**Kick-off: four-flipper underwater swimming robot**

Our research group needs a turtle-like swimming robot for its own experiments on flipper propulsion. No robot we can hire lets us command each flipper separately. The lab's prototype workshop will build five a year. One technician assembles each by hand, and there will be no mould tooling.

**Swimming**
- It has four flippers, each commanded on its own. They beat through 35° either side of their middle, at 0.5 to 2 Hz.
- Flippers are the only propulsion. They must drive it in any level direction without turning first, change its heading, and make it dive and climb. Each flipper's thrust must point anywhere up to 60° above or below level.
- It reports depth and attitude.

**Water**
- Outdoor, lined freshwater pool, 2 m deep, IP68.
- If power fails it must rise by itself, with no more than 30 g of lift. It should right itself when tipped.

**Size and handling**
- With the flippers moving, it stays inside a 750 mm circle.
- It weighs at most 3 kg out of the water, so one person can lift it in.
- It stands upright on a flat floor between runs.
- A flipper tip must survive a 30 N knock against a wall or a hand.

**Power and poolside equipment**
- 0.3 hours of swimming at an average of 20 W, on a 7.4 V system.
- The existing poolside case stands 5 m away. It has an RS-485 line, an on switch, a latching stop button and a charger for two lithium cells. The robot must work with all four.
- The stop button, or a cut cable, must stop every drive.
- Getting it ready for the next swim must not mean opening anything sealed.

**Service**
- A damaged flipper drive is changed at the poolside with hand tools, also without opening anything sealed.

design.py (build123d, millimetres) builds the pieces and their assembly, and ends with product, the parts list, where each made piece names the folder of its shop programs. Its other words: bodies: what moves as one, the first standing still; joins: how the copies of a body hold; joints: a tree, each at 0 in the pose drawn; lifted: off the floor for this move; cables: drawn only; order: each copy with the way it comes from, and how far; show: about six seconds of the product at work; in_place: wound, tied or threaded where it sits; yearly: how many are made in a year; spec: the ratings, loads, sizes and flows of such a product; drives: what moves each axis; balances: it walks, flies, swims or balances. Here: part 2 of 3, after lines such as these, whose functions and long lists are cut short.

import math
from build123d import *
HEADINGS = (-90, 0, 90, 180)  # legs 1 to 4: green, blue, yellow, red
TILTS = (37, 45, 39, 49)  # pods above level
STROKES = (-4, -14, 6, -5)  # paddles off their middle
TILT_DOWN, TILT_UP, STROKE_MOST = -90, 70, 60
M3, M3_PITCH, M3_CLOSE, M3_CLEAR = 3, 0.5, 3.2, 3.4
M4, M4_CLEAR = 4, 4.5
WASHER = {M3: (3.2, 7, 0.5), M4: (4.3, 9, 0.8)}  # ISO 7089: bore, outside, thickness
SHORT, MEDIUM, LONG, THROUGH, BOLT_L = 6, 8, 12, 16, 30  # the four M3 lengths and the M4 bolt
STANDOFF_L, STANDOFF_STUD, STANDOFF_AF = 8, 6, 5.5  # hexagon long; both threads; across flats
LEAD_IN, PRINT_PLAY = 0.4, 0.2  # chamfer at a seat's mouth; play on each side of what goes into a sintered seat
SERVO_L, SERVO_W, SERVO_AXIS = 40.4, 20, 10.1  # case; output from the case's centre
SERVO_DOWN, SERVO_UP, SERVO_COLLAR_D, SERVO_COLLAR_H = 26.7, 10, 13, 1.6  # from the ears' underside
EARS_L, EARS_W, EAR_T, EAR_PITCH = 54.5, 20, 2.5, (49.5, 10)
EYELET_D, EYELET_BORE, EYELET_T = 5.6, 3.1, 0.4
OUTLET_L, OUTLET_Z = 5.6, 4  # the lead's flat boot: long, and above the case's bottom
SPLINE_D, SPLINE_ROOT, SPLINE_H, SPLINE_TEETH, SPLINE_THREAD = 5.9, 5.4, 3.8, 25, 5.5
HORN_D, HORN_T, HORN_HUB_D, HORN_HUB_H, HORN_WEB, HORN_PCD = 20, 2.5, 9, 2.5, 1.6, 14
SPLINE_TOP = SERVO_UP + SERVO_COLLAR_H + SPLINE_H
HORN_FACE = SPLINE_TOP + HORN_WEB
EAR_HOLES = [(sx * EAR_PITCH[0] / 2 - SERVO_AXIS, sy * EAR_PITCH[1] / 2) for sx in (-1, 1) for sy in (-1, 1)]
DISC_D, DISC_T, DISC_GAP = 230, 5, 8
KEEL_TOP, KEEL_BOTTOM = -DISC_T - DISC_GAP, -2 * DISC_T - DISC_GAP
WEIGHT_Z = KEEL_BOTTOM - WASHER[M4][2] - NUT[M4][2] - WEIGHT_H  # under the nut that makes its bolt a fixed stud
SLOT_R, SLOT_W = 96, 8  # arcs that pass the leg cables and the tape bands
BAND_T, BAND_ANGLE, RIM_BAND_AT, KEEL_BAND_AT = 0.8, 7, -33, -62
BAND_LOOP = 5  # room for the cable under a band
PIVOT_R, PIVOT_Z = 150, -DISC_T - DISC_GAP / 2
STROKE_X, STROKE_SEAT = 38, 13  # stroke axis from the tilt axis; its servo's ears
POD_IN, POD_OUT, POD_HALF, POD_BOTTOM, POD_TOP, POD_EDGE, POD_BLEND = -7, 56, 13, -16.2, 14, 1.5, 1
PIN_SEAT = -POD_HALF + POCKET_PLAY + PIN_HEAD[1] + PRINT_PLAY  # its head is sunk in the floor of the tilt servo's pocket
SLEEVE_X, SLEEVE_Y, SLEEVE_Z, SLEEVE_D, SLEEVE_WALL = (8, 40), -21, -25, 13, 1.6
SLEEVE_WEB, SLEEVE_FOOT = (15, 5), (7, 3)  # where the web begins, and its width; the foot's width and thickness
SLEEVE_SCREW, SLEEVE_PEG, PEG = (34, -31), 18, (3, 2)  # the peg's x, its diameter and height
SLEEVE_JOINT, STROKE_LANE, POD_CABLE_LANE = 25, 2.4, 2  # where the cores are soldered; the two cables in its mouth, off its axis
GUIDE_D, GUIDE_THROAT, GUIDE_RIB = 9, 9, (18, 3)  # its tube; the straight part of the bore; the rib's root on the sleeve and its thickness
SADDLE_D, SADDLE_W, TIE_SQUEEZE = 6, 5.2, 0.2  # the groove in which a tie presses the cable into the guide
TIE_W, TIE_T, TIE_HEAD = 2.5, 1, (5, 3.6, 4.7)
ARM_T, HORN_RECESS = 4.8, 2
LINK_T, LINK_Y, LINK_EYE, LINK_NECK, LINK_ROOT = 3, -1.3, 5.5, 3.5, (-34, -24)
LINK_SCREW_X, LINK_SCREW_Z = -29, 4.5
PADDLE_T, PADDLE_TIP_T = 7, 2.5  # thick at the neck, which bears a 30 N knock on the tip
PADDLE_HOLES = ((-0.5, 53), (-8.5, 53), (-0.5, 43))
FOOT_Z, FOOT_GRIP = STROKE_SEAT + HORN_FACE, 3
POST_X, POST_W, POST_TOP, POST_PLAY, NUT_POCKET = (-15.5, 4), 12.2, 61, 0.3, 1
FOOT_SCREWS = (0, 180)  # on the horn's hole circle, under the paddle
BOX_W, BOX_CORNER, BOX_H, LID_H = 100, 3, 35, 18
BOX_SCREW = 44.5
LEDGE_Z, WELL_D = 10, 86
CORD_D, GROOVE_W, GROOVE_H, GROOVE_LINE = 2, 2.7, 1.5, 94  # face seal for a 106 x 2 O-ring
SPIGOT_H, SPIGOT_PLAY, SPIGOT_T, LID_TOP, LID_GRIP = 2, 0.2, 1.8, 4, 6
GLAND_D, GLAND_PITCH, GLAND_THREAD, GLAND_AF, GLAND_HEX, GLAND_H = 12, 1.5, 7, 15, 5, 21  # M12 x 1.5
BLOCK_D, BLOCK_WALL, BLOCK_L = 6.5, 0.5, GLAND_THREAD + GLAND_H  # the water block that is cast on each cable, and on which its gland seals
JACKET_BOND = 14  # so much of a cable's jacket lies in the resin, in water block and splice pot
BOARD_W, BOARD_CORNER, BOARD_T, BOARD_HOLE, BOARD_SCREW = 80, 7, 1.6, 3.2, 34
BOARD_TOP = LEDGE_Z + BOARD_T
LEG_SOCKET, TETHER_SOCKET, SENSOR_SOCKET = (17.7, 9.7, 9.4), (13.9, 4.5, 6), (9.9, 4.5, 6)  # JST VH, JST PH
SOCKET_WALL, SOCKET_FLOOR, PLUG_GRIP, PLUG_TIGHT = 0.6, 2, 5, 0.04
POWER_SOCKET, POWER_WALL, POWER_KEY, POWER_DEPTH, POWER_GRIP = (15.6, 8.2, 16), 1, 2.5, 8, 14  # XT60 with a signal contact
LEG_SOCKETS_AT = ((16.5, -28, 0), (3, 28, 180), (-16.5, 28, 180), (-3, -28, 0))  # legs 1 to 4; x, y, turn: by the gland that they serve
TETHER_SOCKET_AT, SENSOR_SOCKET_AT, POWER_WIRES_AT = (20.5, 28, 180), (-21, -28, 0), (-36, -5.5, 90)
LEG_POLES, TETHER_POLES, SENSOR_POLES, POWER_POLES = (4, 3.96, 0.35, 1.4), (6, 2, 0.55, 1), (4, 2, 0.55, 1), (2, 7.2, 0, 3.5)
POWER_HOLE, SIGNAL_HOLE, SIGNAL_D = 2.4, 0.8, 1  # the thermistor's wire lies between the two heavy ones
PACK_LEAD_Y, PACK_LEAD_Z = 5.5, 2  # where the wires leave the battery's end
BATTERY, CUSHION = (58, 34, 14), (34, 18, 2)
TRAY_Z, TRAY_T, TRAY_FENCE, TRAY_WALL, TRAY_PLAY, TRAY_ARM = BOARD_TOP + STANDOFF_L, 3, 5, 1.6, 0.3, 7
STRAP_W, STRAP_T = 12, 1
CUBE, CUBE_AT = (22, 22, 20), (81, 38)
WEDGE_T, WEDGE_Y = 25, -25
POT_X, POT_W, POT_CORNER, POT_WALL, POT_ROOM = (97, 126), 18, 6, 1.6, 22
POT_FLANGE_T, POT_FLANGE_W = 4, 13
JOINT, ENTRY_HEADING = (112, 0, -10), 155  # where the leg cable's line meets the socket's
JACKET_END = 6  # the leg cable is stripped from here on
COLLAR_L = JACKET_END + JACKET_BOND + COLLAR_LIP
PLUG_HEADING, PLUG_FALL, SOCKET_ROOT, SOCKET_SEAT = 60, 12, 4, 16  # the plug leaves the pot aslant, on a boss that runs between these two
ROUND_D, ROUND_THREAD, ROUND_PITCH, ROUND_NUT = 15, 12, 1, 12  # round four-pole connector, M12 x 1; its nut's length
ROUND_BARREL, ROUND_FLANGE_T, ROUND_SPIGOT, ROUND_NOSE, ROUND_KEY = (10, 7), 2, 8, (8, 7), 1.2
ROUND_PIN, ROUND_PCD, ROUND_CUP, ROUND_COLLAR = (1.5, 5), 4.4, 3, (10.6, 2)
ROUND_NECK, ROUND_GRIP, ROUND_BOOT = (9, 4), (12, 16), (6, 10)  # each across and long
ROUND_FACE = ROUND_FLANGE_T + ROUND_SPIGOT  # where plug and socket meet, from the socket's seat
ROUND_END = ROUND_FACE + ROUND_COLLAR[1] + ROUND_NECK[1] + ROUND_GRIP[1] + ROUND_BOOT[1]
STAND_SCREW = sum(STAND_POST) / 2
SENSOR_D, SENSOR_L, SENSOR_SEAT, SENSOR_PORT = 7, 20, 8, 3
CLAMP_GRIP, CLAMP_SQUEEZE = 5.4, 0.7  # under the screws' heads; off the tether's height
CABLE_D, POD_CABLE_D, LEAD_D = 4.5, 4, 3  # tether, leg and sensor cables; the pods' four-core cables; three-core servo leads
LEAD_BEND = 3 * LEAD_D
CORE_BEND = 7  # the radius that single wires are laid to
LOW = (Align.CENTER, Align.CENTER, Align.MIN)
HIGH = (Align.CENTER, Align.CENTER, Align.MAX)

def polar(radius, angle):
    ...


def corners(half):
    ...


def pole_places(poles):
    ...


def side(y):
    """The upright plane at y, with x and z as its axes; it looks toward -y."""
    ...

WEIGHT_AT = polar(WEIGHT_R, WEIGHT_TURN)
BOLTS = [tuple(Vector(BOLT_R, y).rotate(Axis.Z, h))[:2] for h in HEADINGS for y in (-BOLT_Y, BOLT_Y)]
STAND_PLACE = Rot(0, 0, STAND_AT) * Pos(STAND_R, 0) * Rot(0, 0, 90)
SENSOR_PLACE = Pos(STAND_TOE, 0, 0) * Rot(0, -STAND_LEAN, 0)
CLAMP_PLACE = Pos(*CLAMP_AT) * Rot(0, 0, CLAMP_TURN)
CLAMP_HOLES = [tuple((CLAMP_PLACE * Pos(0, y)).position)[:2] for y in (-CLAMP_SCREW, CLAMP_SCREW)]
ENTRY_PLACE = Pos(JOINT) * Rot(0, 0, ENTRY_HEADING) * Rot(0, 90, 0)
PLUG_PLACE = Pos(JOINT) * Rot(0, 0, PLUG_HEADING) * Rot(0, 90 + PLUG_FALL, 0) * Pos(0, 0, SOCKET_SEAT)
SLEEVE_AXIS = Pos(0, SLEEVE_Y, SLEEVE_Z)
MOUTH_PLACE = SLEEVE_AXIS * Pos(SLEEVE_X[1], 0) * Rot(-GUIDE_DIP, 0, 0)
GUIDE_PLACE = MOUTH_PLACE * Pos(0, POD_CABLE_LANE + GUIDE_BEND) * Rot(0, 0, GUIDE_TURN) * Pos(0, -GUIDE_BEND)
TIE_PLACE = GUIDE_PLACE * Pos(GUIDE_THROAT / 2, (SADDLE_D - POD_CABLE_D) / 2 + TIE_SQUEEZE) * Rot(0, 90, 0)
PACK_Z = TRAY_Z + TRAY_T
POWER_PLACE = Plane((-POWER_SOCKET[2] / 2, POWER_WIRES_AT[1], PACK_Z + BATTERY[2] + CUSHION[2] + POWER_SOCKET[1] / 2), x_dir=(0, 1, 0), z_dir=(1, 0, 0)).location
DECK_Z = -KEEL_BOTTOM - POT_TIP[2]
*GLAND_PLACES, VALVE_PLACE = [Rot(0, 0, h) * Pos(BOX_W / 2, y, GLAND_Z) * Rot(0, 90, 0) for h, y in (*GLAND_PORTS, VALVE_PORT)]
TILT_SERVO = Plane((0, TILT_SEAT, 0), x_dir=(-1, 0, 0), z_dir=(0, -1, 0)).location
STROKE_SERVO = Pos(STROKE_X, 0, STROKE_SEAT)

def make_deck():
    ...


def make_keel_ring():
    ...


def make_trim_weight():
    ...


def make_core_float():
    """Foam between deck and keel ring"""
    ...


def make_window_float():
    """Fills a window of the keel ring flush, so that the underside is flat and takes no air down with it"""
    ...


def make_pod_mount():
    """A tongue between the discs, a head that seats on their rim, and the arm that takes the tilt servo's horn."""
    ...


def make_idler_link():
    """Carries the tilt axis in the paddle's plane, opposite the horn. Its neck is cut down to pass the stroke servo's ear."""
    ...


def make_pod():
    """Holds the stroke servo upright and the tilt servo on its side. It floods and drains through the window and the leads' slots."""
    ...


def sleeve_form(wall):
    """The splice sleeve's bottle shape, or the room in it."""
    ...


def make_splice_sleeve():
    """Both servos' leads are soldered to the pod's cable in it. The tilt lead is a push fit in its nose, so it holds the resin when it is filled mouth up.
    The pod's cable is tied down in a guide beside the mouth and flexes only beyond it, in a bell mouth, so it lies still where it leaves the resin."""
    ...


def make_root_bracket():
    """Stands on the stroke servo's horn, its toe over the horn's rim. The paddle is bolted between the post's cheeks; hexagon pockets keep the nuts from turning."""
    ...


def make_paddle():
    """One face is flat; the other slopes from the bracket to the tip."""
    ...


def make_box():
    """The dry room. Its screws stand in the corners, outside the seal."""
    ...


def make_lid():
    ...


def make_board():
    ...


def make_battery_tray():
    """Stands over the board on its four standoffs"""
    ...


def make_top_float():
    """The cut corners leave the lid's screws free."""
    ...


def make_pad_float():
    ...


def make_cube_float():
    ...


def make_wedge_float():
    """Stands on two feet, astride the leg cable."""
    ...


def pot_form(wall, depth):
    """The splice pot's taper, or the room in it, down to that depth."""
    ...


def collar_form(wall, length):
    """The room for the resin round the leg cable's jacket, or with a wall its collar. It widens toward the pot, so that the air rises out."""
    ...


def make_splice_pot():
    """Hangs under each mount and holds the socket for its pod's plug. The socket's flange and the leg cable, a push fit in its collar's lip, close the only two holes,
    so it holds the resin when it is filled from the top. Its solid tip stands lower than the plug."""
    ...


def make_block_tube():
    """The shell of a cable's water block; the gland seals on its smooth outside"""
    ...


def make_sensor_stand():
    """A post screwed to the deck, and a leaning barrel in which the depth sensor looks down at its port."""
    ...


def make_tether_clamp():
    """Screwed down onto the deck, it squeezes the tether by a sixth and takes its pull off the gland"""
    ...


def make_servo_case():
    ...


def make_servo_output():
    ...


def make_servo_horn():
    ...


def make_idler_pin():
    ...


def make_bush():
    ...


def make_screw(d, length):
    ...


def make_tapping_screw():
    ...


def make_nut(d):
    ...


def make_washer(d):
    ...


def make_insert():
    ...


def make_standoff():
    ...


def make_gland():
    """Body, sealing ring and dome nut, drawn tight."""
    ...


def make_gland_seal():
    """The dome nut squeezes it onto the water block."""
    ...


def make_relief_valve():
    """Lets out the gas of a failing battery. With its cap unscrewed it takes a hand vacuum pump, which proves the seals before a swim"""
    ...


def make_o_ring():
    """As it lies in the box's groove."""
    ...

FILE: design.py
def make_socket(size, poles):
    """A shrouded header with a key slot in one wall. Each pin is drawn with its contact and wire, down to the board's pad."""
    length, width, high = size
    with BuildPart() as socket:
        Box(length, width, high, align=LOW)
        with Locations((0, 0, SOCKET_FLOOR)):
            Box(length - 2 * SOCKET_WALL, width - 2 * SOCKET_WALL, high, align=LOW, mode=Mode.SUBTRACT)
            with Locations((0, width / 2)):
                Box(length / 3, width, high, align=LOW, mode=Mode.SUBTRACT)
        with Locations(*pole_places(poles)):
            Hole(poles[-1] / 2 + 0.1)
    return socket.part


def make_plug(size, poles):
    """A keyed housing with a cavity for each wire and its contact."""
    length, width, high = size
    with BuildPart() as plug:
        with Locations((0, 0, SOCKET_FLOOR)):
            Box(length - 2 * SOCKET_WALL + PLUG_TIGHT, width - 2 * SOCKET_WALL + PLUG_TIGHT, high - SOCKET_FLOOR + PLUG_GRIP, align=LOW)
            with Locations((0, width / 4)):
                Box(length / 3 - 0.4, width / 2, high - SOCKET_FLOOR + PLUG_GRIP, align=LOW)  # key
        with Locations(*pole_places(poles)):
            Hole(poles[-1] / 2 + 0.1)
    return plug.part


def power_outline(less):
    """The XT60's section, whose two cut corners key it."""
    with BuildSketch() as outline:
        Rectangle(POWER_SOCKET[0] - 2 * less, POWER_SOCKET[1] - 2 * less)
        chamfer(outline.vertices().group_by(Axis.X)[0], POWER_KEY - less / 2)
    return outline.sketch


def power_ways():
    """Each contact is drawn with its wire."""
    with BuildSketch() as ways:
        Circle(SIGNAL_D / 2 + 0.1)
        with Locations(*pole_places(POWER_POLES)):
            Circle(POWER_POLES[-1] / 2 + 0.1)
    return ways.sketch


def make_power_socket():
    with BuildPart() as socket:
        extrude(power_outline(0), amount=POWER_SOCKET[2])
        extrude(Pos(0, 0, POWER_SOCKET[2]) * power_outline(POWER_WALL), amount=-POWER_DEPTH, mode=Mode.SUBTRACT)
        extrude(power_ways(), amount=POWER_SOCKET[2], mode=Mode.SUBTRACT)
    return socket.part


def make_power_plug():
    with BuildPart() as plug:
        extrude(Pos(0, 0, POWER_SOCKET[2]) * power_outline(0), amount=POWER_GRIP)
        extrude(Pos(0, 0, POWER_SOCKET[2]) * power_outline(POWER_WALL - PLUG_TIGHT / 2), amount=-POWER_DEPTH)
        extrude(power_ways(), amount=POWER_SOCKET[2] + POWER_GRIP, mode=Mode.SUBTRACT)
    return plug.part


def make_battery():
    with BuildPart() as battery:
        Box(*BATTERY, align=LOW)
        fillet(battery.edges().filter_by(Axis.X), 2)
    return battery.part


def make_cushion():
    with BuildPart() as cushion:
        Box(*CUSHION, align=LOW)
    return cushion.part


def make_strap():
    """Round the tray, the battery and the socket that lies on it."""
    half, high = BATTERY[1] / 2, TRAY_T + BATTERY[2]
    left, right = (POWER_WIRES_AT[1] + way * POWER_SOCKET[0] / 2 for way in (-1, 1))
    top = high + CUSHION[2] + POWER_SOCKET[1]
    loop = [(-half, 0), (half, 0), (half, high), (right, top), (left + POWER_KEY, top), (left, top - POWER_KEY), (-half, high)]
    with BuildPart() as strap:
        with BuildSketch(Plane.YZ):
            Polygon(*loop, align=None)
            offset(amount=STRAP_T)
            Polygon(*loop, align=None, mode=Mode.SUBTRACT)
        extrude(amount=STRAP_W / 2, both=True)
    return strap.part


def make_cable_tie():
    """Drawn tight round the guide's saddle and the cable, its tail cut off."""
    with BuildPart() as tie:
        Cylinder(SADDLE_D / 2 + TIE_T, TIE_W)
        with BuildSketch():
            with Locations((0, -(SADDLE_D + TIE_HEAD[1] + TIE_T) / 2)):
                RectangleRounded(*TIE_HEAD[:2], TIE_T / 2)
        extrude(amount=TIE_HEAD[2] / 2, both=True)
        Hole(SADDLE_D / 2)
    return tie.part


def make_band(loop):
    """Tape wound round the rim and a leg cable; loop is its inside, in radius and height."""
    with BuildPart() as band:
        with BuildSketch(Plane.XZ.rotated((0, 0, -BAND_ANGLE / 2))):
            Polygon(*loop, align=None)
            offset(amount=BAND_T)
            Polygon(*loop, align=None, mode=Mode.SUBTRACT)
        revolve(axis=Axis.Z, revolution_arc=BAND_ANGLE)
    return band.part


def make_rim_band():
    edge = SLOT_R + SLOT_W / 2
    return make_band([(DISC_D / 2, KEEL_BOTTOM), (DISC_D / 2, 0), (edge, BAND_LOOP + 1), (edge - BAND_LOOP - 1, BAND_LOOP + 1), (edge - BAND_LOOP - 1, -BAND_LOOP), (edge - 1, KEEL_BOTTOM)])


def make_keel_band():
    edge = SLOT_R + SLOT_W / 2
    return make_band([(DISC_D / 2, KEEL_BOTTOM), (DISC_D / 2, KEEL_TOP), (edge - BAND_LOOP - 1, KEEL_TOP), (edge - SLOT_W, KEEL_BOTTOM - BAND_LOOP - 1), (edge + 1, KEEL_BOTTOM - BAND_LOOP - 1)])


def make_potting():
    """The resin in the pot. It closes on the leg cable's jacket and cores, and on the socket's barrel and solder cups."""
    with BuildPart() as potting:
        add(pot_form(POT_WALL, POT_ROOM))
        add(collar_form(0, JACKET_END + JACKET_BOND))
        with Locations(PLUG_PLACE * Pos(0, 0, -ROUND_BARREL[1])):
            Cylinder(ROUND_BARREL[0] / 2 + PRINT_PLAY, SOCKET_SEAT - SOCKET_ROOT + 1 - ROUND_BARREL[1], align=HIGH)
            Cylinder(ROUND_BARREL[0] / 2 + PRINT_PLAY, ROUND_BARREL[1], align=LOW, mode=Mode.SUBTRACT)
            with PolarLocations(ROUND_PCD / 2, 4, 45):
                Cylinder(ROUND_PIN[0] / 2, ROUND_CUP, align=HIGH, mode=Mode.SUBTRACT)
        with Locations(ENTRY_PLACE * Pos(0, 0, JACKET_END)):
            Cylinder(CABLE_D / 2, COLLAR_L, align=LOW, mode=Mode.SUBTRACT)
    return potting.part


def make_block_potting():
    """The resin in a water block. The jacket ends half way through it; beyond that each core is bared for 3 mm, at a place of its own, and soaked with solder,
    so that nothing passes between the cores or along their strands"""
    with BuildPart() as potting:
        Cylinder(BLOCK_D / 2 - BLOCK_WALL, BLOCK_L, align=LOW)
        with Locations((0, 0, BLOCK_L)):
            Cylinder(CABLE_D / 2, JACKET_BOND, align=HIGH, mode=Mode.SUBTRACT)
    return potting.part


def make_sleeve_potting():
    """The resin in the sleeve. It closes on all three jackets."""
    with BuildPart() as potting:
        add(sleeve_form(SLEEVE_WALL))
        with Locations(SLEEVE_AXIS * Pos(SLEEVE_JOINT, 0) * Rot(0, -90, 0), SLEEVE_AXIS * Pos(SLEEVE_JOINT, 0, STROKE_LANE) * Rot(0, 90, 0)):
            Cylinder(LEAD_D / 2, SLEEVE_JOINT, align=LOW, mode=Mode.SUBTRACT)
        with Locations(MOUTH_PLACE * Pos(0, POD_CABLE_LANE) * Rot(0, -90, 0)):
            Cylinder(POD_CABLE_D / 2, SLEEVE_X[1] - SLEEVE_JOINT, align=LOW, mode=Mode.SUBTRACT)
    return potting.part


def make_lead_socket():
    """Barrel and solder cups behind the flange; before it the threaded spigot, with a key and four contact sleeves."""
    floor = ROUND_FACE - ROUND_NOSE[1]
    with BuildPart() as socket:
        Cylinder(ROUND_BARREL[0] / 2, ROUND_BARREL[1], align=HIGH)
        Cylinder(ROUND_D / 2, ROUND_FLANGE_T, align=LOW)
        Cylinder(ROUND_THREAD / 2, ROUND_FACE, align=LOW)
        chamfer(socket.edges().sort_by(Axis.Z)[-1], 0.6 * ROUND_PITCH)
        with Locations((0, 0, floor)):
            Cylinder(ROUND_NOSE[0] / 2, ROUND_NOSE[1], align=LOW, mode=Mode.SUBTRACT)
            with Locations((ROUND_NOSE[0] / 2, 0)):
                Box(ROUND_KEY, ROUND_KEY, ROUND_NOSE[1], align=LOW)
            with PolarLocations(ROUND_PCD / 2, 4, 45):
                Cylinder(ROUND_PIN[0] / 2, ROUND_PIN[1] + 1, align=HIGH, mode=Mode.SUBTRACT)
        with Locations((0, 0, -ROUND_BARREL[1])):
            with PolarLocations(ROUND_PCD / 2, 4, 45):
                Cylinder(ROUND_PIN[0] / 2, ROUND_CUP, align=HIGH)
    return socket.part


def make_lead_plug():
    """Moulded on the pod's cable. Its nose has the keyway and the pins, and the nut draws its collar onto the socket's seal."""
    floor = ROUND_FACE - ROUND_NOSE[1]
    with BuildPart() as plug:
        with Locations((0, 0, floor)):
            Cylinder(ROUND_NOSE[0] / 2 - 0.05, ROUND_NOSE[1], align=LOW)
            with Locations((ROUND_NOSE[0] / 2, 0)):
                Box(ROUND_KEY + PRINT_PLAY, ROUND_KEY + PRINT_PLAY, ROUND_NOSE[1], align=LOW, mode=Mode.SUBTRACT)
            with PolarLocations(ROUND_PCD / 2, 4, 45):
                Cylinder(ROUND_PIN[0] / 2, ROUND_PIN[1], align=HIGH)
        z = ROUND_FACE
        for d, long in (ROUND_COLLAR, ROUND_NECK, ROUND_GRIP):
            with Locations((0, 0, z)):
                Cylinder(d / 2, long, align=LOW)
            z += long
        with Locations((0, 0, z)):
            Cone(ROUND_GRIP[0] / 2, ROUND_BOOT[0] / 2, ROUND_BOOT[1], align=LOW)
    return plug.part


def make_lead_nut():
    lip = ROUND_FACE + ROUND_COLLAR[1]
    with BuildPart() as nut:
        with Locations((0, 0, ROUND_FLANGE_T + 1)):
            Cylinder(ROUND_D / 2, ROUND_NUT, align=LOW)
            with PolarLocations(ROUND_D / 2 + 0.4, 12):  # flutes for the fingers
                Cylinder(0.8, ROUND_NUT, align=LOW, mode=Mode.SUBTRACT)
        Cylinder(ROUND_THREAD / 2, lip, align=LOW, mode=Mode.SUBTRACT)
        Cylinder(ROUND_NECK[0] / 2 + 0.1, ROUND_END, align=LOW, mode=Mode.SUBTRACT)
    return nut.part


def make_depth_sensor():
    with BuildPart() as sensor:
        Cylinder(SENSOR_D / 2, SENSOR_L, align=LOW)
        chamfer(sensor.edges().filter_by(GeomType.CIRCLE), 0.5)
    return sensor.part


# ================================================================ places
LEGS = range(4)
FLIP = Rot(180, 0, 0)
BODY = Pos(0, 0, DECK_Z)
ARMS = [BODY * Rot(0, 0, h) for h in HEADINGS]
PIVOTS = [arm * Pos(PIVOT_R, 0, PIVOT_Z) for arm in ARMS]
PODS = [pivot * Rot(0, -tilt, 0) for pivot, tilt in zip(PIVOTS, TILTS)]
FINS = [pod * Pos(STROKE_X, 0, 0) * Rot(0, 0, stroke) for pod, stroke in zip(PODS, STROKES)]
TILT_HORNS = [pivot * TILT_SERVO * Rot(0, 0, 45) for pivot in PIVOTS]
STROKE_HORNS = [fin * Pos(0, 0, STROKE_SEAT) for fin in FINS]
SERVOS = [pod * place for place in (TILT_SERVO, STROKE_SERVO) for pod in PODS]  # 1 to 4 tilt, 5 to 8 stroke
HORNS = TILT_HORNS + STROKE_HORNS
POTS = [arm * Pos(0, 0, KEEL_BOTTOM) for arm in ARMS]
LINK_HOLES = [pivot * Pos(LINK_SCREW_X, LINK_Y, z) * Rot(-90, 0, 0) for pivot in PIVOTS for z in (-LINK_SCREW_Z, LINK_SCREW_Z)]
STAND = BODY * STAND_PLACE
BLOCKS = [BODY * place * Pos(0, 0, -GLAND_THREAD) for place in GLAND_PLACES]


def on_board(x, y, turn):
    return BODY * Pos(x, y, BOARD_TOP) * Rot(0, 0, turn)


def in_corners(half, z):
    return [BODY * Pos(x, y, z) for x, y in corners(half)]


if __name__ == "__main__":
    pod, mount, link, pin = make_pod(), make_pod_mount(), make_idler_link(), make_idler_pin()
    bracket, paddle, pot, potting = make_root_bracket(), make_paddle(), make_splice_pot(), make_potting()
    pad, cube, rim_band, keel_band = make_pad_float(), make_cube_float(), make_rim_band(), make_keel_band()
    case, output, horn, bush = make_servo_case(), make_servo_output(), make_servo_horn(), make_bush()
    short, medium, long, through, bolt = make_screw(M3, SHORT), make_screw(M3, MEDIUM), make_screw(M3, LONG), make_screw(M3, THROUGH), make_screw(M4, BOLT_L)
    tapping, insert, standoff, gland = make_tapping_screw(), make_insert(), make_standoff(), make_gland()
    nut3, nut4, washer3, washer4 = make_nut(M3), make_nut(M4), make_washer(M3), make_washer(M4)
    leg_socket, leg_plug, lead_plug = make_socket(LEG_SOCKET, LEG_POLES), make_plug(LEG_SOCKET, LEG_POLES), make_lead_plug()
    lead_socket, lead_nut, sleeve, sleeve_potting, window_float = make_lead_socket(), make_lead_nut(), make_splice_sleeve(), make_sleeve_potting(), make_window_float()
    tie, gland_seal, block_tube, block_potting = make_cable_tie(), make_gland_seal(), make_block_tube(), make_block_potting()
    assembly = Compound(children=[
        BODY * Pos(0, 0, -DISC_T) * make_deck(),  # Deck-1
        BODY * Pos(0, 0, KEEL_BOTTOM) * make_keel_ring(),  # Keel ring-1
        BODY * Pos(0, 0, KEEL_TOP) * make_core_float(),  # Core float-1
        *[arm * Pos(0, 0, KEEL_BOTTOM) * window_float for arm in ARMS],  # Window float
        BODY * Pos(*WEIGHT_AT, WEIGHT_Z) * make_trim_weight(),  # Trim weight-1
        *[BODY * Pos(*WEIGHT_AT, z) * washer4 for z in (KEEL_TOP, KEEL_BOTTOM - WASHER[M4][2])],  # Weight washer
        BODY * Pos(*WEIGHT_AT, KEEL_TOP + WASHER[M4][2]) * bolt,  # Weight bolt-1
        *[BODY * Pos(*WEIGHT_AT, z) * FLIP * nut4 for z in (KEEL_BOTTOM - WASHER[M4][2], WEIGHT_Z)],  # Weight nut
        *[pivot * mount for pivot in PIVOTS],  # Pod mount
        *[BODY * Pos(x, y, 0) * washer4 for x, y in BOLTS],  # Mount washer
        *[BODY * Pos(x, y, WASHER[M4][2]) * bolt for x, y in BOLTS],  # Mount bolt
        *[BODY * Pos(x, y, KEEL_BOTTOM - POT_FLANGE_T) * FLIP * washer4 for x, y in BOLTS],  # Pot washer
        *[BODY * Pos(x, y, KEEL_BOTTOM - POT_FLANGE_T - WASHER[M4][2]) * FLIP * nut4 for x, y in BOLTS],  # Mount nut
        *[place * pot for place in POTS],  # Splice pot
        *[place * potting for place in POTS],  # Potting
        *[place * PLUG_PLACE * lead_socket for place in POTS],  # Lead socket
        *[place * PLUG_PLACE * lead_plug for place in POTS],  # Lead plug
        *[place * PLUG_PLACE * lead_nut for place in POTS],  # Lead plug nut
        *[arm * Rot(0, 0, RIM_BAND_AT) * rim_band for arm in ARMS],  # Rim band
        *[arm * Rot(0, 0, KEEL_BAND_AT) * keel_band for arm in ARMS],  # Keel band
        *[place * insert for place in LINK_HOLES],  # Link insert
        *[pivot * side(LINK_Y + LINK_T).location * link for pivot in PIVOTS],  # Idler link
        *[place * Pos(0, 0, LINK_T) * medium for place in LINK_HOLES],  # Link screw
        *[pivot * side(LINK_Y).location * bush for pivot in PIVOTS],  # Idler bush
        PODS[0] * pod,  # Green pod-1
        PODS[1] * pod,  # Blue pod-1
        PODS[2] * pod,  # Yellow pod-1
        PODS[3] * pod,  # Red pod-1
        *[place * side(PIN_SEAT).location * pin for place in PODS],  # Idler pin
        *[place * sleeve for place in PODS],  # Splice sleeve
        *[place * sleeve_potting for place in PODS],  # Sleeve potting
        *[place * TIE_PLACE * tie for place in PODS],  # Cable tie
        *[place * Pos(*SLEEVE_SCREW, POD_BOTTOM - SLEEVE_FOOT[1]) * FLIP * tapping for place in PODS],  # Sleeve screw
        *[place * case for place in SERVOS],  # Servo case
        *[place * output for place in HORNS],  # Servo output
        *[place * Pos(x, y, EAR_T + EYELET_T) * tapping for place in SERVOS for x, y in EAR_HOLES],  # Servo screw
        *[place * horn for place in HORNS],  # Servo horn
        *[place * Pos(0, 0, HORN_FACE) * short for place in HORNS],  # Horn screw
        *[place * Pos(*polar(HORN_PCD / 2, a), HORN_FACE + ARM_T) * medium for place in TILT_HORNS for a in range(0, 360, 90)],  # Arm screw
        *[fin * bracket for fin in FINS],  # Root bracket
        *[fin * Pos(*polar(HORN_PCD / 2, a), FOOT_Z + FOOT_GRIP) * short for fin in FINS for a in FOOT_SCREWS],  # Bracket screw
        *[fin * side(PADDLE_T / 2).location * paddle for fin in FINS],  # Paddle
        *[fin * side(-POST_W / 2).location * Pos(*hole) * through for fin in FINS for hole in PADDLE_HOLES],  # Paddle screw
        *[fin * side(POST_W / 2 - NUT_POCKET).location * Pos(*hole) * FLIP * nut3 for fin in FINS for hole in PADDLE_HOLES],  # Paddle nut
        BODY * make_box(),  # Box-1
        *[place * FLIP * insert for place in in_corners(BOX_SCREW, 0)],  # Foot insert
        *[place * insert for place in in_corners(BOX_SCREW, BOX_H)],  # Lid insert
        *[place * insert for place in in_corners(BOARD_SCREW, LEDGE_Z)],  # Board insert
        *[place * FLIP * washer3 for place in in_corners(BOX_SCREW, -DISC_T)],  # Box washer
        *[place * FLIP * long for place in in_corners(BOX_SCREW, -DISC_T - WASHER[M3][2])],  # Box screw
        *[BODY * place * gland for place in GLAND_PLACES],  # Cable gland
        *[BODY * place * gland_seal for place in GLAND_PLACES],  # Gland seal
        *[place * block_tube for place in BLOCKS],  # Water block tube
        *[place * block_potting for place in BLOCKS],  # Water block potting
        BODY * VALVE_PLACE * make_relief_valve(),  # Relief valve-1
        BODY * Pos(0, 0, LEDGE_Z) * make_board(),  # Controller board-1
        *[on_board(*at) * leg_socket for at in LEG_SOCKETS_AT],  # Leg socket
        *[on_board(*at) * leg_plug for at in LEG_SOCKETS_AT],  # Leg plug
        on_board(*TETHER_SOCKET_AT) * make_socket(TETHER_SOCKET, TETHER_POLES),  # Tether socket-1
        on_board(*TETHER_SOCKET_AT) * make_plug(TETHER_SOCKET, TETHER_POLES),  # Tether plug-1
        on_board(*SENSOR_SOCKET_AT) * make_socket(SENSOR_SOCKET, SENSOR_POLES),  # Sensor socket-1
        on_board(*SENSOR_SOCKET_AT) * make_plug(SENSOR_SOCKET, SENSOR_POLES),  # Sensor plug-1
        BODY * POWER_PLACE * make_power_socket(),  # Power socket-1
        BODY * POWER_PLACE * make_power_plug(),  # Power plug-1
        *[place * standoff for place in in_corners(BOARD_SCREW, BOARD_TOP)],  # Standoff
        BODY * Pos(0, 0, TRAY_Z) * make_battery_tray(),  # Battery tray-1
        *[place * medium for place in in_corners(BOARD_SCREW, PACK_Z)],  # Tray screw
        BODY * Pos(0, 0, PACK_Z) * make_battery(),  # Battery-1
        BODY * Pos(POWER_GRIP / 2, POWER_WIRES_AT[1], PACK_Z + BATTERY[2]) * make_cushion(),  # Battery cushion-1
        BODY * Pos(0, 0, TRAY_Z) * make_strap(),  # Battery strap-1
        BODY * Pos(0, 0, BOX_H - GROOVE_H / 2) * make_o_ring(),  # Lid O-ring-1
        BODY * Pos(0, 0, BOX_H) * make_lid(),  # Lid-1
        *[place * washer3 for place in in_corners(BOX_SCREW, BOX_H + LID_GRIP)],  # Lid washer
        *[place * long for place in in_corners(BOX_SCREW, BOX_H + LID_GRIP + WASHER[M3][2])],  # Lid screw
        BODY * Pos(0, 0, BOX_H + LID_H) * make_top_float(),  # Top float-1
        *[arm * pad for arm in ARMS[1:]],  # Pad float
        ARMS[0] * side(WEDGE_Y).location * make_wedge_float(),  # Wedge float-1
        *[arm * Pos(*CUBE_AT) * cube for arm in ARMS[::2]],  # Cube float
        STAND * make_sensor_stand(),  # Sensor stand-1
        STAND * Pos(STAND_SCREW, 0) * FLIP * insert,  # Stand insert-1
        STAND * Pos(STAND_SCREW, 0, -DISC_T) * FLIP * washer3,  # Stand washer-1
        STAND * Pos(STAND_SCREW, 0, -DISC_T - WASHER[M3][2]) * FLIP * long,  # Stand screw-1
        STAND * SENSOR_PLACE * Pos(0, 0, SENSOR_SEAT) * make_depth_sensor(),  # Depth sensor-1
        BODY * CLAMP_PLACE * make_tether_clamp(),  # Tether clamp-1
        *[BODY * Pos(x, y, CLAMP_GRIP) * through for x, y in CLAMP_HOLES],  # Clamp screw
        *[BODY * Pos(x, y, -DISC_T) * FLIP * washer3 for x, y in CLAMP_HOLES],  # Clamp washer
        *[BODY * Pos(x, y, -DISC_T - WASHER[M3][2]) * FLIP * nut3 for x, y in CLAMP_HOLES],  # Clamp nut
    ])


# ================================================================ product
POD_NAMES = ("Green pod", "Blue pod", "Yellow pod", "Red pod")
POD_COLOURS = ("#35b57c", "#101c3c", "#d8c428", "#b8322a")
LEG_COLOURS = ("red", "black", "white", "yellow")  # rail, ground, tilt pulses, stroke pulses
X, Y, Z = (1, 0, 0), (0, 1, 0), (0, 0, 1)
BACK, LEFT, DOWN = (-1, 0, 0), (0, -1, 0), (0, 0, -1)


def point(place, at=(0, 0, 0)):
    return [round(v, 3) for v in (place * Pos(*at)).position]


def toward(place, way):
    return [round(v, 6) for v in ((place * Pos(*way)).position - place.position).normalized()]

def lot(name, index, count=1):
    """The names of the count copies that belong to leg or servo number index."""
    return [f"{name}-{index * count + n + 1}" for n in range(count)]


def put(names, place=BODY, way=Z, travel=30):
    return {"put": names, "from": toward(place, way), "travel": travel}


def made(folder, material, finish, **more):
    return {"folder": folder, "material": material, "finish": finish, **more}


def bought(name, material, finish, grams, **more):
    return {"bought": name, "material": material, "finish": finish, "grams": grams, **more}


def a4(name, finish="stainless steel"):
    return {"bought": name, "material": "stainless steel 316", "finish": finish}


def thread(male, d, pitch, start, end):
    return {"male": male, "d": d, "pitch": pitch, "from": list(start), "to": list(end)}


def fit_servo(index):
    place = SERVOS[index]
    return [put(lot("Servo case", index) + lot("Servo output", index), place), put(lot("Servo screw", index, 4), place, travel=20),
            put(lot("Servo horn", index), place, travel=10), put(lot("Horn screw", index), place, travel=10)]


def fit_block(port):
    """A water block is cast on its cable at the bench, and follows the contacts into the gland."""
    return [{"group": f"block {port + 1}", "steps": [put(lot("Water block tube", port)), {"put": lot("Water block potting", port), "in_place": "poured"}]},
            put([f"@block {port + 1}"], BLOCKS[port], travel=BLOCK_L + 2)]


def drive_steps(k):
    """One pod with its idler link, both servos, their splice, bracket and paddle."""
    return [put(lot(POD_NAMES[k], 0)),
            {"group": f"link {k + 1}", "steps": [put(lot("Idler link", k)), put(lot("Idler bush", k), PIVOTS[k], LEFT, 10)]},
            put([f"@link {k + 1}"], PIVOTS[k], BACK), put(lot("Idler pin", k), PODS[k], LEFT, 55), *fit_servo(k), *fit_servo(k + 4),
            {"group": f"splice {k + 1}", "steps": [put(lot("Splice sleeve", k)), {"put": lot("Cable tie", k), "in_place": "tied"},
                                                   {"put": lot("Sleeve potting", k), "in_place": "poured"}]},
            put([f"@splice {k + 1}"], PODS[k], DOWN, 10), put(lot("Sleeve screw", k), PODS[k], DOWN, 25),
            put(lot("Root bracket", k), FINS[k], travel=10), put(lot("Bracket screw", k, 2), FINS[k], travel=40), put(lot("Paddle", k), FINS[k], X, 45),
            put(lot("Paddle screw", k, 3), FINS[k], LEFT, 15), put(lot("Paddle nut", k, 3), FINS[k], Y, 10)]


def course(body, place, *stations):
    return [[body, point(place, at), toward(place, way)] for at, way in stations]


def on_rim(radius, angle, z, fall, inward=0):
    """A station of a cable that runs clockwise round the deck."""
    return (*polar(radius, angle), z), (*polar(1, angle - 90 - inward), -fall)


def loop_over(start, end, top):
    """Stations of a wire that rises at start, crosses at the height top and goes down into a plug at end."""
    way = (Vector(*end[:2]) - Vector(*start[:2])).normalized()
    rise, fall = Vector(*start[:2], top), Vector(*end[:2], top)
    bend = min(CORE_BEND, 0.48 * (fall - rise).length)
    return [(tuple(rise - Vector(Z) * bend), Z), (tuple(rise + way * bend), tuple(way)), (tuple(fall - way * bend), tuple(way)), (tuple(fall - Vector(Z) * bend), DOWN), (end, DOWN)]


def pads(at, poles):
    """Where a socket's poles stand on the board."""
    return [tuple((Pos(*at[:2], BOARD_TOP) * Rot(0, 0, at[2]) * Pos(*place)).position) for place in pole_places(poles)]


def cores(port, at, poles, colours, top):
    """The stripped cores of a cable, from the end of its jacket in the water block to their poles."""
    place, d, wires = GLAND_PLACES[port], poles[-1], []
    for n, (colour, pad) in enumerate(zip(colours, pads(at, poles))):
        x, y = polar(0.75 * (CABLE_D - d) / 2, 45 + 360 * n / len(colours))
        rise = point(place, (x - CORE_BEND, y, x / 2 - GLAND_THREAD - CORE_BEND))
        wires.append({"d": d, "finish": colour + " plastic", "through": course("frame", BODY * place, ((x, y, GLAND_H - JACKET_BOND), DOWN), ((x, y, -GLAND_THREAD), DOWN))
                      + course("frame", BODY, (rise, Z), *loop_over(rise, pad, top + n * d))})
    return wires


def gland_run(port):
    return course("frame", BODY * GLAND_PLACES[port], ((0, 0, GLAND_H - JACKET_BOND), Z), ((0, 0, GLAND_H), Z))


def leg_cable(k):
    """From gland k along the slots, under both bands, to the socket in leg k's pot."""
    lane, side_of = SLOT_R + SLOT_W / 2 - CABLE_D / 2 - 0.5, ARMS[(k + 1) % 4]
    return {"d": CABLE_D, "finish": "black rubber", "through": gland_run(k)
            + course("frame", side_of, ((88, -31, 10.5), (0.2, -1, -0.55)), on_rim(lane, RIM_BAND_AT, 1.5, 0.35), on_rim(lane, -47, -9, 0.45), on_rim(lane, KEEL_BAND_AT, -19, 0.35, 4))
            + course("frame", POTS[k], ((83.5, 23, JOINT[2] + 1), (0, -1, -0.15)))
            + course("frame", POTS[k] * ENTRY_PLACE, ((0, 0, COLLAR_L), DOWN), ((0, 0, JACKET_END), DOWN))}


def pot_cores(k):
    """The leg cable's cores, from the end of its jacket to the socket's solder cups."""
    d = LEG_POLES[-1]
    return [{"d": d, "finish": colour + " plastic", "through": course("frame", POTS[k] * ENTRY_PLACE, ((*polar(0.75 * (CABLE_D - d) / 2, -45 - 90 * n), JACKET_END), DOWN))
             + course("frame", POTS[k] * PLUG_PLACE, ((*polar(ROUND_PCD / 2, 45 + 90 * n), -ROUND_BARREL[1] - ROUND_CUP), Z))} for n, colour in enumerate(LEG_COLOURS)]


OUTLET = (SERVO_L / 2 - SERVO_AXIS + OUTLET_L, 0, OUTLET_Z - SERVO_DOWN)


def in_sleeve(k, way, *stops):
    """A run to or from the joint in the sleeve; each stop is an x and a height above its axis."""
    return course(f"pod {k + 1}", PODS[k] * SLEEVE_AXIS, *[((x, 0, lane), way) for x, lane in stops])


def tilt_lead(k):
    """Turns round the pod's nose, in the mount's relief, and runs under the wing into the sleeve's nose. Both ends are on the pod, so it never flexes."""
    x, y, z = point(TILT_SERVO, OUTLET)
    return {"d": LEAD_D, "finish": "black rubber", "through":
            course(f"pod {k + 1}", PODS[k], ((x, y, z), BACK), ((x - LEAD_BEND, y, z - LEAD_BEND), DOWN), ((x, y, z - 2 * LEAD_BEND), X)) + in_sleeve(k, X, (SLEEVE_X[0], 0), (SLEEVE_JOINT, 0))}


def stroke_lead(k):
    """Turns round the pod's outer end, under the paddle's heel, into the sleeve's mouth. Both ends are on the pod."""
    start = Vector(point(STROKE_SERVO, OUTLET))
    out, back = Vector(POD_OUT, 0, start.Z), Vector(POD_OUT, SLEEVE_Y, SLEEVE_Z + STROKE_LANE)
    apex = (out + back) / 2 + Vector(X) * (back - out).length / 2
    return {"d": LEAD_D, "finish": "black rubber", "through":
            course(f"pod {k + 1}", PODS[k], (start, X), (out, X), (apex, back - out), (back, BACK)) + in_sleeve(k, BACK, (SLEEVE_X[1], STROKE_LANE), (SLEEVE_JOINT, 0))}


def pod_cable(k):
    """The only cable that crosses a joint: 185 mm of it hang in a slack loop from the guide's throat to the plug. The loop bows out below and beside the pod, stays
    8 mm or more from the paddle, and bends to no less than 30 mm at any tilt and stroke."""
    pod = f"pod {k + 1}"
    loop = [course(pod if share > 0.5 else "frame", PIVOTS[k] * Rot(0, -share * TILTS[k], 0), station)[0] for share, *station in LOOP]
    return {"d": POD_CABLE_D, "finish": "black rubber", "through": course(pod, PODS[k] * MOUTH_PLACE, ((SLEEVE_JOINT - SLEEVE_X[1], 0, 0), X), ((0, POD_CABLE_LANE, 0), X))
            + course(pod, PODS[k] * GUIDE_PLACE, ((0, 0, 0), X), ((GUIDE_THROAT, 0, 0), X)) + loop + course("frame", POTS[k] * PLUG_PLACE, ((0, 0, ROUND_END), DOWN))}


def power_wires(across, d, colour):
    """One pole, that far beside the middle: from the battery's end up into its plug, and from the socket down to the board."""
    tail, head = (point(POWER_PLACE, (across, 0, z)) for z in (0, POWER_SOCKET[2] + POWER_GRIP))
    out, back = Vector(BATTERY[0] / 2, PACK_LEAD_Y + across, PACK_Z + PACK_LEAD_Z), Vector(BATTERY[0] / 2, *head[1:])
    apex, bend = (out + back) / 2 + Vector(X) * (back - out).length / 2, 3 * POWER_POLES[-1]
    x, (_, y, z) = POWER_WIRES_AT[0], tail
    return [{"d": d, "finish": colour + " plastic", "through": course("frame", BODY, (out, X), (apex, back - out), (back, BACK), (head, BACK), (tail, BACK),
                                                                      ((x + bend, y, z), BACK), ((x, y, z - bend), DOWN), ((x, y, BOARD_TOP), DOWN))}]


# How the pods' cables hang, from the tilt axis: the share of the tilt that each point follows, the point and its way.
LOOP = ((0.95, (62, 33, -58), (-0.2, 0.9, -0.3)), (0.6, (51, 70, -50), (-0.8, 0.55, 0)), (0.25, (19, 77, -38), (-1, -0.3, 0.1)))
SERVO = "hobby servo standard 65 g, digital, 270 deg, 3.2 N m and 600 deg/s at 7.4 V, stock size standard-35kg-270, waterproof IP68, steel gears, two ball bearings, potentiometer"
GLAND = "cable gland M12 x 1.5, cable 3.5 to 7 mm, nylon, IP68, with sealing ring"
LEAD_PLUG = "round cable plug with M12 coupling nut, 4 poles, keyed, IP68, 10 A, moulded on its cable"
BOARD_PARTS = ["Leg socket-1", "Leg socket-2", "Leg socket-3", "Leg socket-4", "Tether socket-1", "Sensor socket-1"]
PLUGS = [name.replace("socket", "plug") for name in BOARD_PARTS]
DECK_FLOATS = lot("Pad float", 0, 3) + lot("Cube float", 0, 2) + ["Wedge float-1"]
INSERT = {"bought": "INSERT M3x5.7"}

product = {
    "name": "Four-flipper underwater swimming robot",
    "yearly": 5,
    "balances": True,
    "pieces": {
        "Deck": made("deck", "acrylic", "#dfe6e8 plastic"),
        "Keel ring": made("keel_ring", "acrylic", "#dfe6e8 plastic"),
        "Trim weight": made("trim_weight", "stainless steel 316", "stainless steel"),
        # The prints are sintered nylon, dyed: solid, so that no water runs in and shifts the trim, and hardly heavier than water.
        "Pod mount": made("pod_mount", "PA12", "black plastic"),
        "Idler link": made("idler_link", "aluminium 5052-H32", "black anodised aluminium"),
        **{name: made("pod", "PA12", colour + " plastic") for name, colour in zip(POD_NAMES, POD_COLOURS)},
        "Root bracket": made("root_bracket", "PA12", "white plastic"),
        "Paddle": made("paddle", "PP", "white plastic"),
        "Box": made("box", "ABS", "#c9ced0 plastic"),
        "Lid": made("lid", "ABS", "#a9b0b2 plastic"),
        "Controller board": made("board", "FR4", "green plastic"),
        "Battery tray": made("battery_tray", "PA12", "black plastic"),
        "Splice pot": made("splice_pot", "PA12", "black plastic"),
        "Splice sleeve": made("splice_sleeve", "PA12", "black plastic"),
        "Water block tube": made("block_tube", "ABS", "black plastic"),
        "Sensor stand": made("sensor_stand", "PA12", "black plastic"),
        "Tether clamp": made("tether_clamp", "PA12", "black plastic"),
        "Top float": made("top_float", "foam", "white plastic"),
        "Core float": made("core_float", "foam", "#6f93b0 plastic"),
        "Window float": made("window_float", "foam", "#6f93b0 plastic"),
        "Pad float": made("pad_float", "foam", "white plastic"),
        "Cube float": made("cube_float", "foam", "white plastic"),
        "Wedge float": made("wedge_float", "foam", "white plastic"),
        "Servo case": bought(SERVO, "pa6, glass-filled", "black plastic", 63.8),
        "Servo output": bought(SERVO, "stainless steel", "stainless steel", 1.2, threads=[thread(False, M3, M3_PITCH, (0, 0, SPLINE_TOP), (0, 0, SPLINE_TOP - SPLINE_THREAD))]),
        "Servo horn": bought("round servo horn 25T, 4 x M3 on 14 mm, anodised", "aluminium 6061-T6", "aluminium", 2.2,
                             threads=[thread(False, M3, M3_PITCH, (*polar(HORN_PCD / 2, a), HORN_FACE), (*polar(HORN_PCD / 2, a), HORN_FACE - HORN_T)) for a in range(0, 360, 90)]),
        "Idler pin": bought("clevis pin ISO2341 A 4 x 24, stainless A4", "stainless steel 316", "stainless steel", 2.6),
        "Idler bush": bought("flanged plain bush 4 x 5.5 x 4, flange 9.5, plastic", "filled pa6 with solid lubricant", "dark grey plastic", 0.12),
        "Cable gland": bought(GLAND, "pa6", "black plastic", 3.5, threads=[thread(True, GLAND_D, GLAND_PITCH, (0, 0, 0), (0, 0, -GLAND_THREAD))]),
        "Gland seal": bought(GLAND, "rubber EPDM", "black rubber", 0.4, flexible=True),
        "Relief valve": bought("pressure relief and vacuum test valve M12 x 1.5, opens outward at 0.3 bar, acetal, IP68, with sealing ring", "acetal (POM)", "black plastic", 4.5,
                               threads=[thread(True, GLAND_D, GLAND_PITCH, (0, 0, 0), (0, 0, -GLAND_THREAD))]),
        "Lid O-ring": bought("O-ring 106 x 2, EPDM 50", "rubber EPDM", "black rubber", 1.3),
        "Battery": bought("lithium polymer battery 2S 7.4 V 1.0 Ah 50C, with protection and balancing board and thermistor", "lithium polymer", "#2c4f9e plastic", 65),
        "Battery cushion": bought("self-adhesive foam pad 34 x 18 x 2", "foam", "dark grey plastic", 0.2),
        "Battery strap": bought("hook-and-loop strap 12 mm", "fabric", "black fabric", 1, flexible=True),
        "Standoff": bought("male-female hexagon standoff M3 x 8 + 6, 5.5 across flats, brass", "brass", "brass", 1.8,
                           threads=[thread(True, M3, M3_PITCH, (0, 0, -1.5 * M3_PITCH), (0, 0, -STANDOFF_STUD)), thread(False, M3, M3_PITCH, (0, 0, STANDOFF_L), (0, 0, STANDOFF_L - STANDOFF_STUD))]),
        "Leg socket": bought("JST VH shrouded header, 4 poles, 10 A", "pa6", "white plastic", 1.5),
        "Leg plug": bought("JST VH crimp plug, 4 poles, 10 A", "pa6", "white plastic", 1.5),
        "Tether socket": bought("JST PH header, 6 poles, 2 A", "pa6", "white plastic", 0.3),
        "Tether plug": bought("JST PH crimp plug, 6 poles, 2 A", "pa6", "white plastic", 0.3),
        "Sensor socket": bought("JST PH header, 4 poles, 2 A", "pa6", "white plastic", 0.3),
        "Sensor plug": bought("JST PH crimp plug, 4 poles, 2 A", "pa6", "white plastic", 0.3),
        "Power socket": bought("XT60I cable socket, 2 poles and a signal contact, 30 A, 60 A peak", "pa6", "yellow plastic", 3.5),
        "Power plug": bought("XT60I cable plug, 2 poles and a signal contact, 30 A, 60 A peak", "pa6", "yellow plastic", 4),
        "Lead socket": bought("round panel socket for an M12 coupling nut, 4 poles, keyed, IP68, 10 A, with seal and solder cups", "pa6", "black plastic", 3.5,
                              threads=[thread(True, ROUND_THREAD, ROUND_PITCH, (0, 0, ROUND_FACE), (0, 0, ROUND_FLANGE_T))]),
        "Lead plug": bought(LEAD_PLUG, "PVC", "black plastic", 5.5),
        "Lead plug nut": bought(LEAD_PLUG, "pa6", "black plastic", 1, threads=[thread(False, ROUND_THREAD, ROUND_PITCH, (0, 0, ROUND_FLANGE_T + 1), (0, 0, ROUND_FACE + ROUND_COLLAR[1]))]),
        # The resin stays a little elastic and bonds to the cables' polyurethane and PVC jackets, which are roughened and degreased first.
        "Potting": bought("polyurethane cable potting resin", "cast resin", "black plastic", 5.9),
        "Sleeve potting": bought("polyurethane cable potting resin, small shot", "cast resin", "black plastic", 1.9),
        "Water block potting": bought("polyurethane cable potting resin, by syringe", "cast resin", "black plastic", 0.5),
        "Cable tie": bought("cable tie 2.5 x 100, nylon, 80 N", "pa66", "black plastic", 0.1, flexible=True),
        "Depth sensor": bought("potted pressure sensor MS5837-02BA, 3.3 V, I2C", "epoxy resin", "black plastic", 1.5),
        "Rim band": bought("self-fusing rubber tape 14 mm", "rubber EPDM", "black rubber", 1),
        "Keel band": bought("self-fusing rubber tape 14 mm, short turn", "rubber EPDM", "black rubber", 0.7),
        "Mount bolt": a4("ISO7380 M4x30"), "Mount washer": a4("ISO7089 M4"), "Pot washer": a4("ISO7089 M4"), "Mount nut": a4("ISO10511 M4"),
        "Weight bolt": a4("ISO7380 M4x30"), "Weight washer": a4("ISO7089 M4"), "Weight nut": a4("ISO10511 M4"),
        # Horn, arm, bracket and link screws take a medium thread lock.
        "Horn screw": a4("ISO7380 M3x6"), "Arm screw": a4("ISO7380 M3x8", "black"), "Bracket screw": a4("ISO7380 M3x6"), "Link screw": a4("ISO7380 M3x8"),
        "Servo screw": a4("TAPPING 2.9x9.5"), "Sleeve screw": a4("TAPPING 2.9x9.5"), "Tray screw": a4("ISO7380 M3x8"), "Paddle screw": a4("ISO7380 M3x16"), "Paddle nut": a4("ISO10511 M3"),
        **{f"{name} screw": a4("ISO7380 M3x12") for name in ("Lid", "Box", "Stand")},
        **{f"{name} washer": a4("ISO7089 M3") for name in ("Lid", "Box", "Stand", "Clamp")},
        "Clamp screw": a4("ISO7380 M3x16"), "Clamp nut": a4("ISO10511 M3"),
        **{f"{name} insert": INSERT for name in ("Link", "Foot", "Lid", "Board", "Stand")},
    },
    "bodies": {
        "frame": ["Deck-1"],
        **{f"pod {k + 1}": lot(POD_NAMES[k], 0) + lot("Idler pin", k) + lot("Servo case", k) + lot("Servo case", k + 4) + lot("Servo screw", k, 4)
           + lot("Servo screw", k + 4, 4) + lot("Splice sleeve", k) + lot("Sleeve potting", k) + lot("Cable tie", k) + lot("Sleeve screw", k) for k in LEGS},
        **{f"flipper {k + 1}": lot("Servo output", k + 4) + lot("Servo horn", k + 4) + lot("Horn screw", k + 4) + lot("Root bracket", k) + lot("Bracket screw", k, 2)
           + lot("Paddle", k) + lot("Paddle screw", k, 3) + lot("Paddle nut", k, 3) for k in LEGS},
    },
    "joins": [
        *[[name, f"Pod mount-{k + 1}", "press"] for k in LEGS for name in lot("Link insert", k, 2)],
        *[[name, "Box-1", "press"] for kind in ("Foot", "Lid", "Board") for name in lot(f"{kind} insert", 0, 4)],
        ["Stand insert-1", "Sensor stand-1", "press"],
        *[[f"Idler bush-{k + 1}", f"Idler link-{k + 1}", "press"] for k in LEGS],
        *[[f"{name}-{k + 1}", f"Splice pot-{k + 1}", "glue"] for k in LEGS for name in ("Potting", "Lead socket")],
        *[[f"Sleeve potting-{k + 1}", f"Splice sleeve-{k + 1}", "glue"] for k in LEGS],
        *[[f"Cable tie-{k + 1}", f"Splice sleeve-{k + 1}", "tie"] for k in LEGS],
        *[[f"Water block tube-{n + 1}", f"{name}-{n + 1}", join] for n in range(len(BLOCKS)) for name, join in (("Water block potting", "glue"), ("Gland seal", "clamp"))],
        *[[name, "Keel ring-1", "glue"] for name in lot("Window float", 0, 4)],
        *[[f"{name}-{k + 1}", "Keel ring-1", "tie"] for k in LEGS for name in ("Rim band", "Keel band")],
        *[[name, "Controller board-1", "solder"] for name in BOARD_PARTS],
        *[[plug, socket, "press"] for plug, socket in zip(PLUGS, BOARD_PARTS)], ["Power plug-1", "Power socket-1", "press"],
        *[[name, "Deck-1", "glue"] for name in DECK_FLOATS],
        ["Top float-1", "Lid-1", "glue"], ["Battery cushion-1", "Battery-1", "glue"],
        ["Depth sensor-1", "Sensor stand-1", "glue"],
        *[["Battery strap-1", name, "tie"] for name in ("Battery tray-1", "Battery-1", "Power socket-1")],
    ],
    # The ranges are the controller's limits, inside the servos' 270 degrees. The pods turn right down only in mid-water, clear of the floor.
    "joints": [
        *[{"name": f"tilt {k + 1}", "type": "hinge", "on": "frame", "moves": f"pod {k + 1}", "at": point(PIVOTS[k]), "axis": toward(PIVOTS[k], LEFT),
           "range": [TILT_DOWN - TILTS[k], TILT_UP - TILTS[k]], "lifted": True} for k in LEGS],
        *[{"name": f"stroke {k + 1}", "type": "hinge", "on": f"pod {k + 1}", "moves": f"flipper {k + 1}", "at": point(STROKE_HORNS[k], (0, 0, SERVO_UP)), "axis": toward(FINS[k], Z),
           "range": [-STROKE_MOST - STROKES[k], STROKE_MOST - STROKES[k]]} for k in LEGS],
    ],
    "drives": [{"joint": f"{'stroke' if n > 3 else 'tilt'} {n % 4 + 1}", "by": [f"Servo case-{n + 1}", f"Servo output-{n + 1}"], "rated": 1.0, "peak": 3.2, "speed": 600} for n in range(8)],
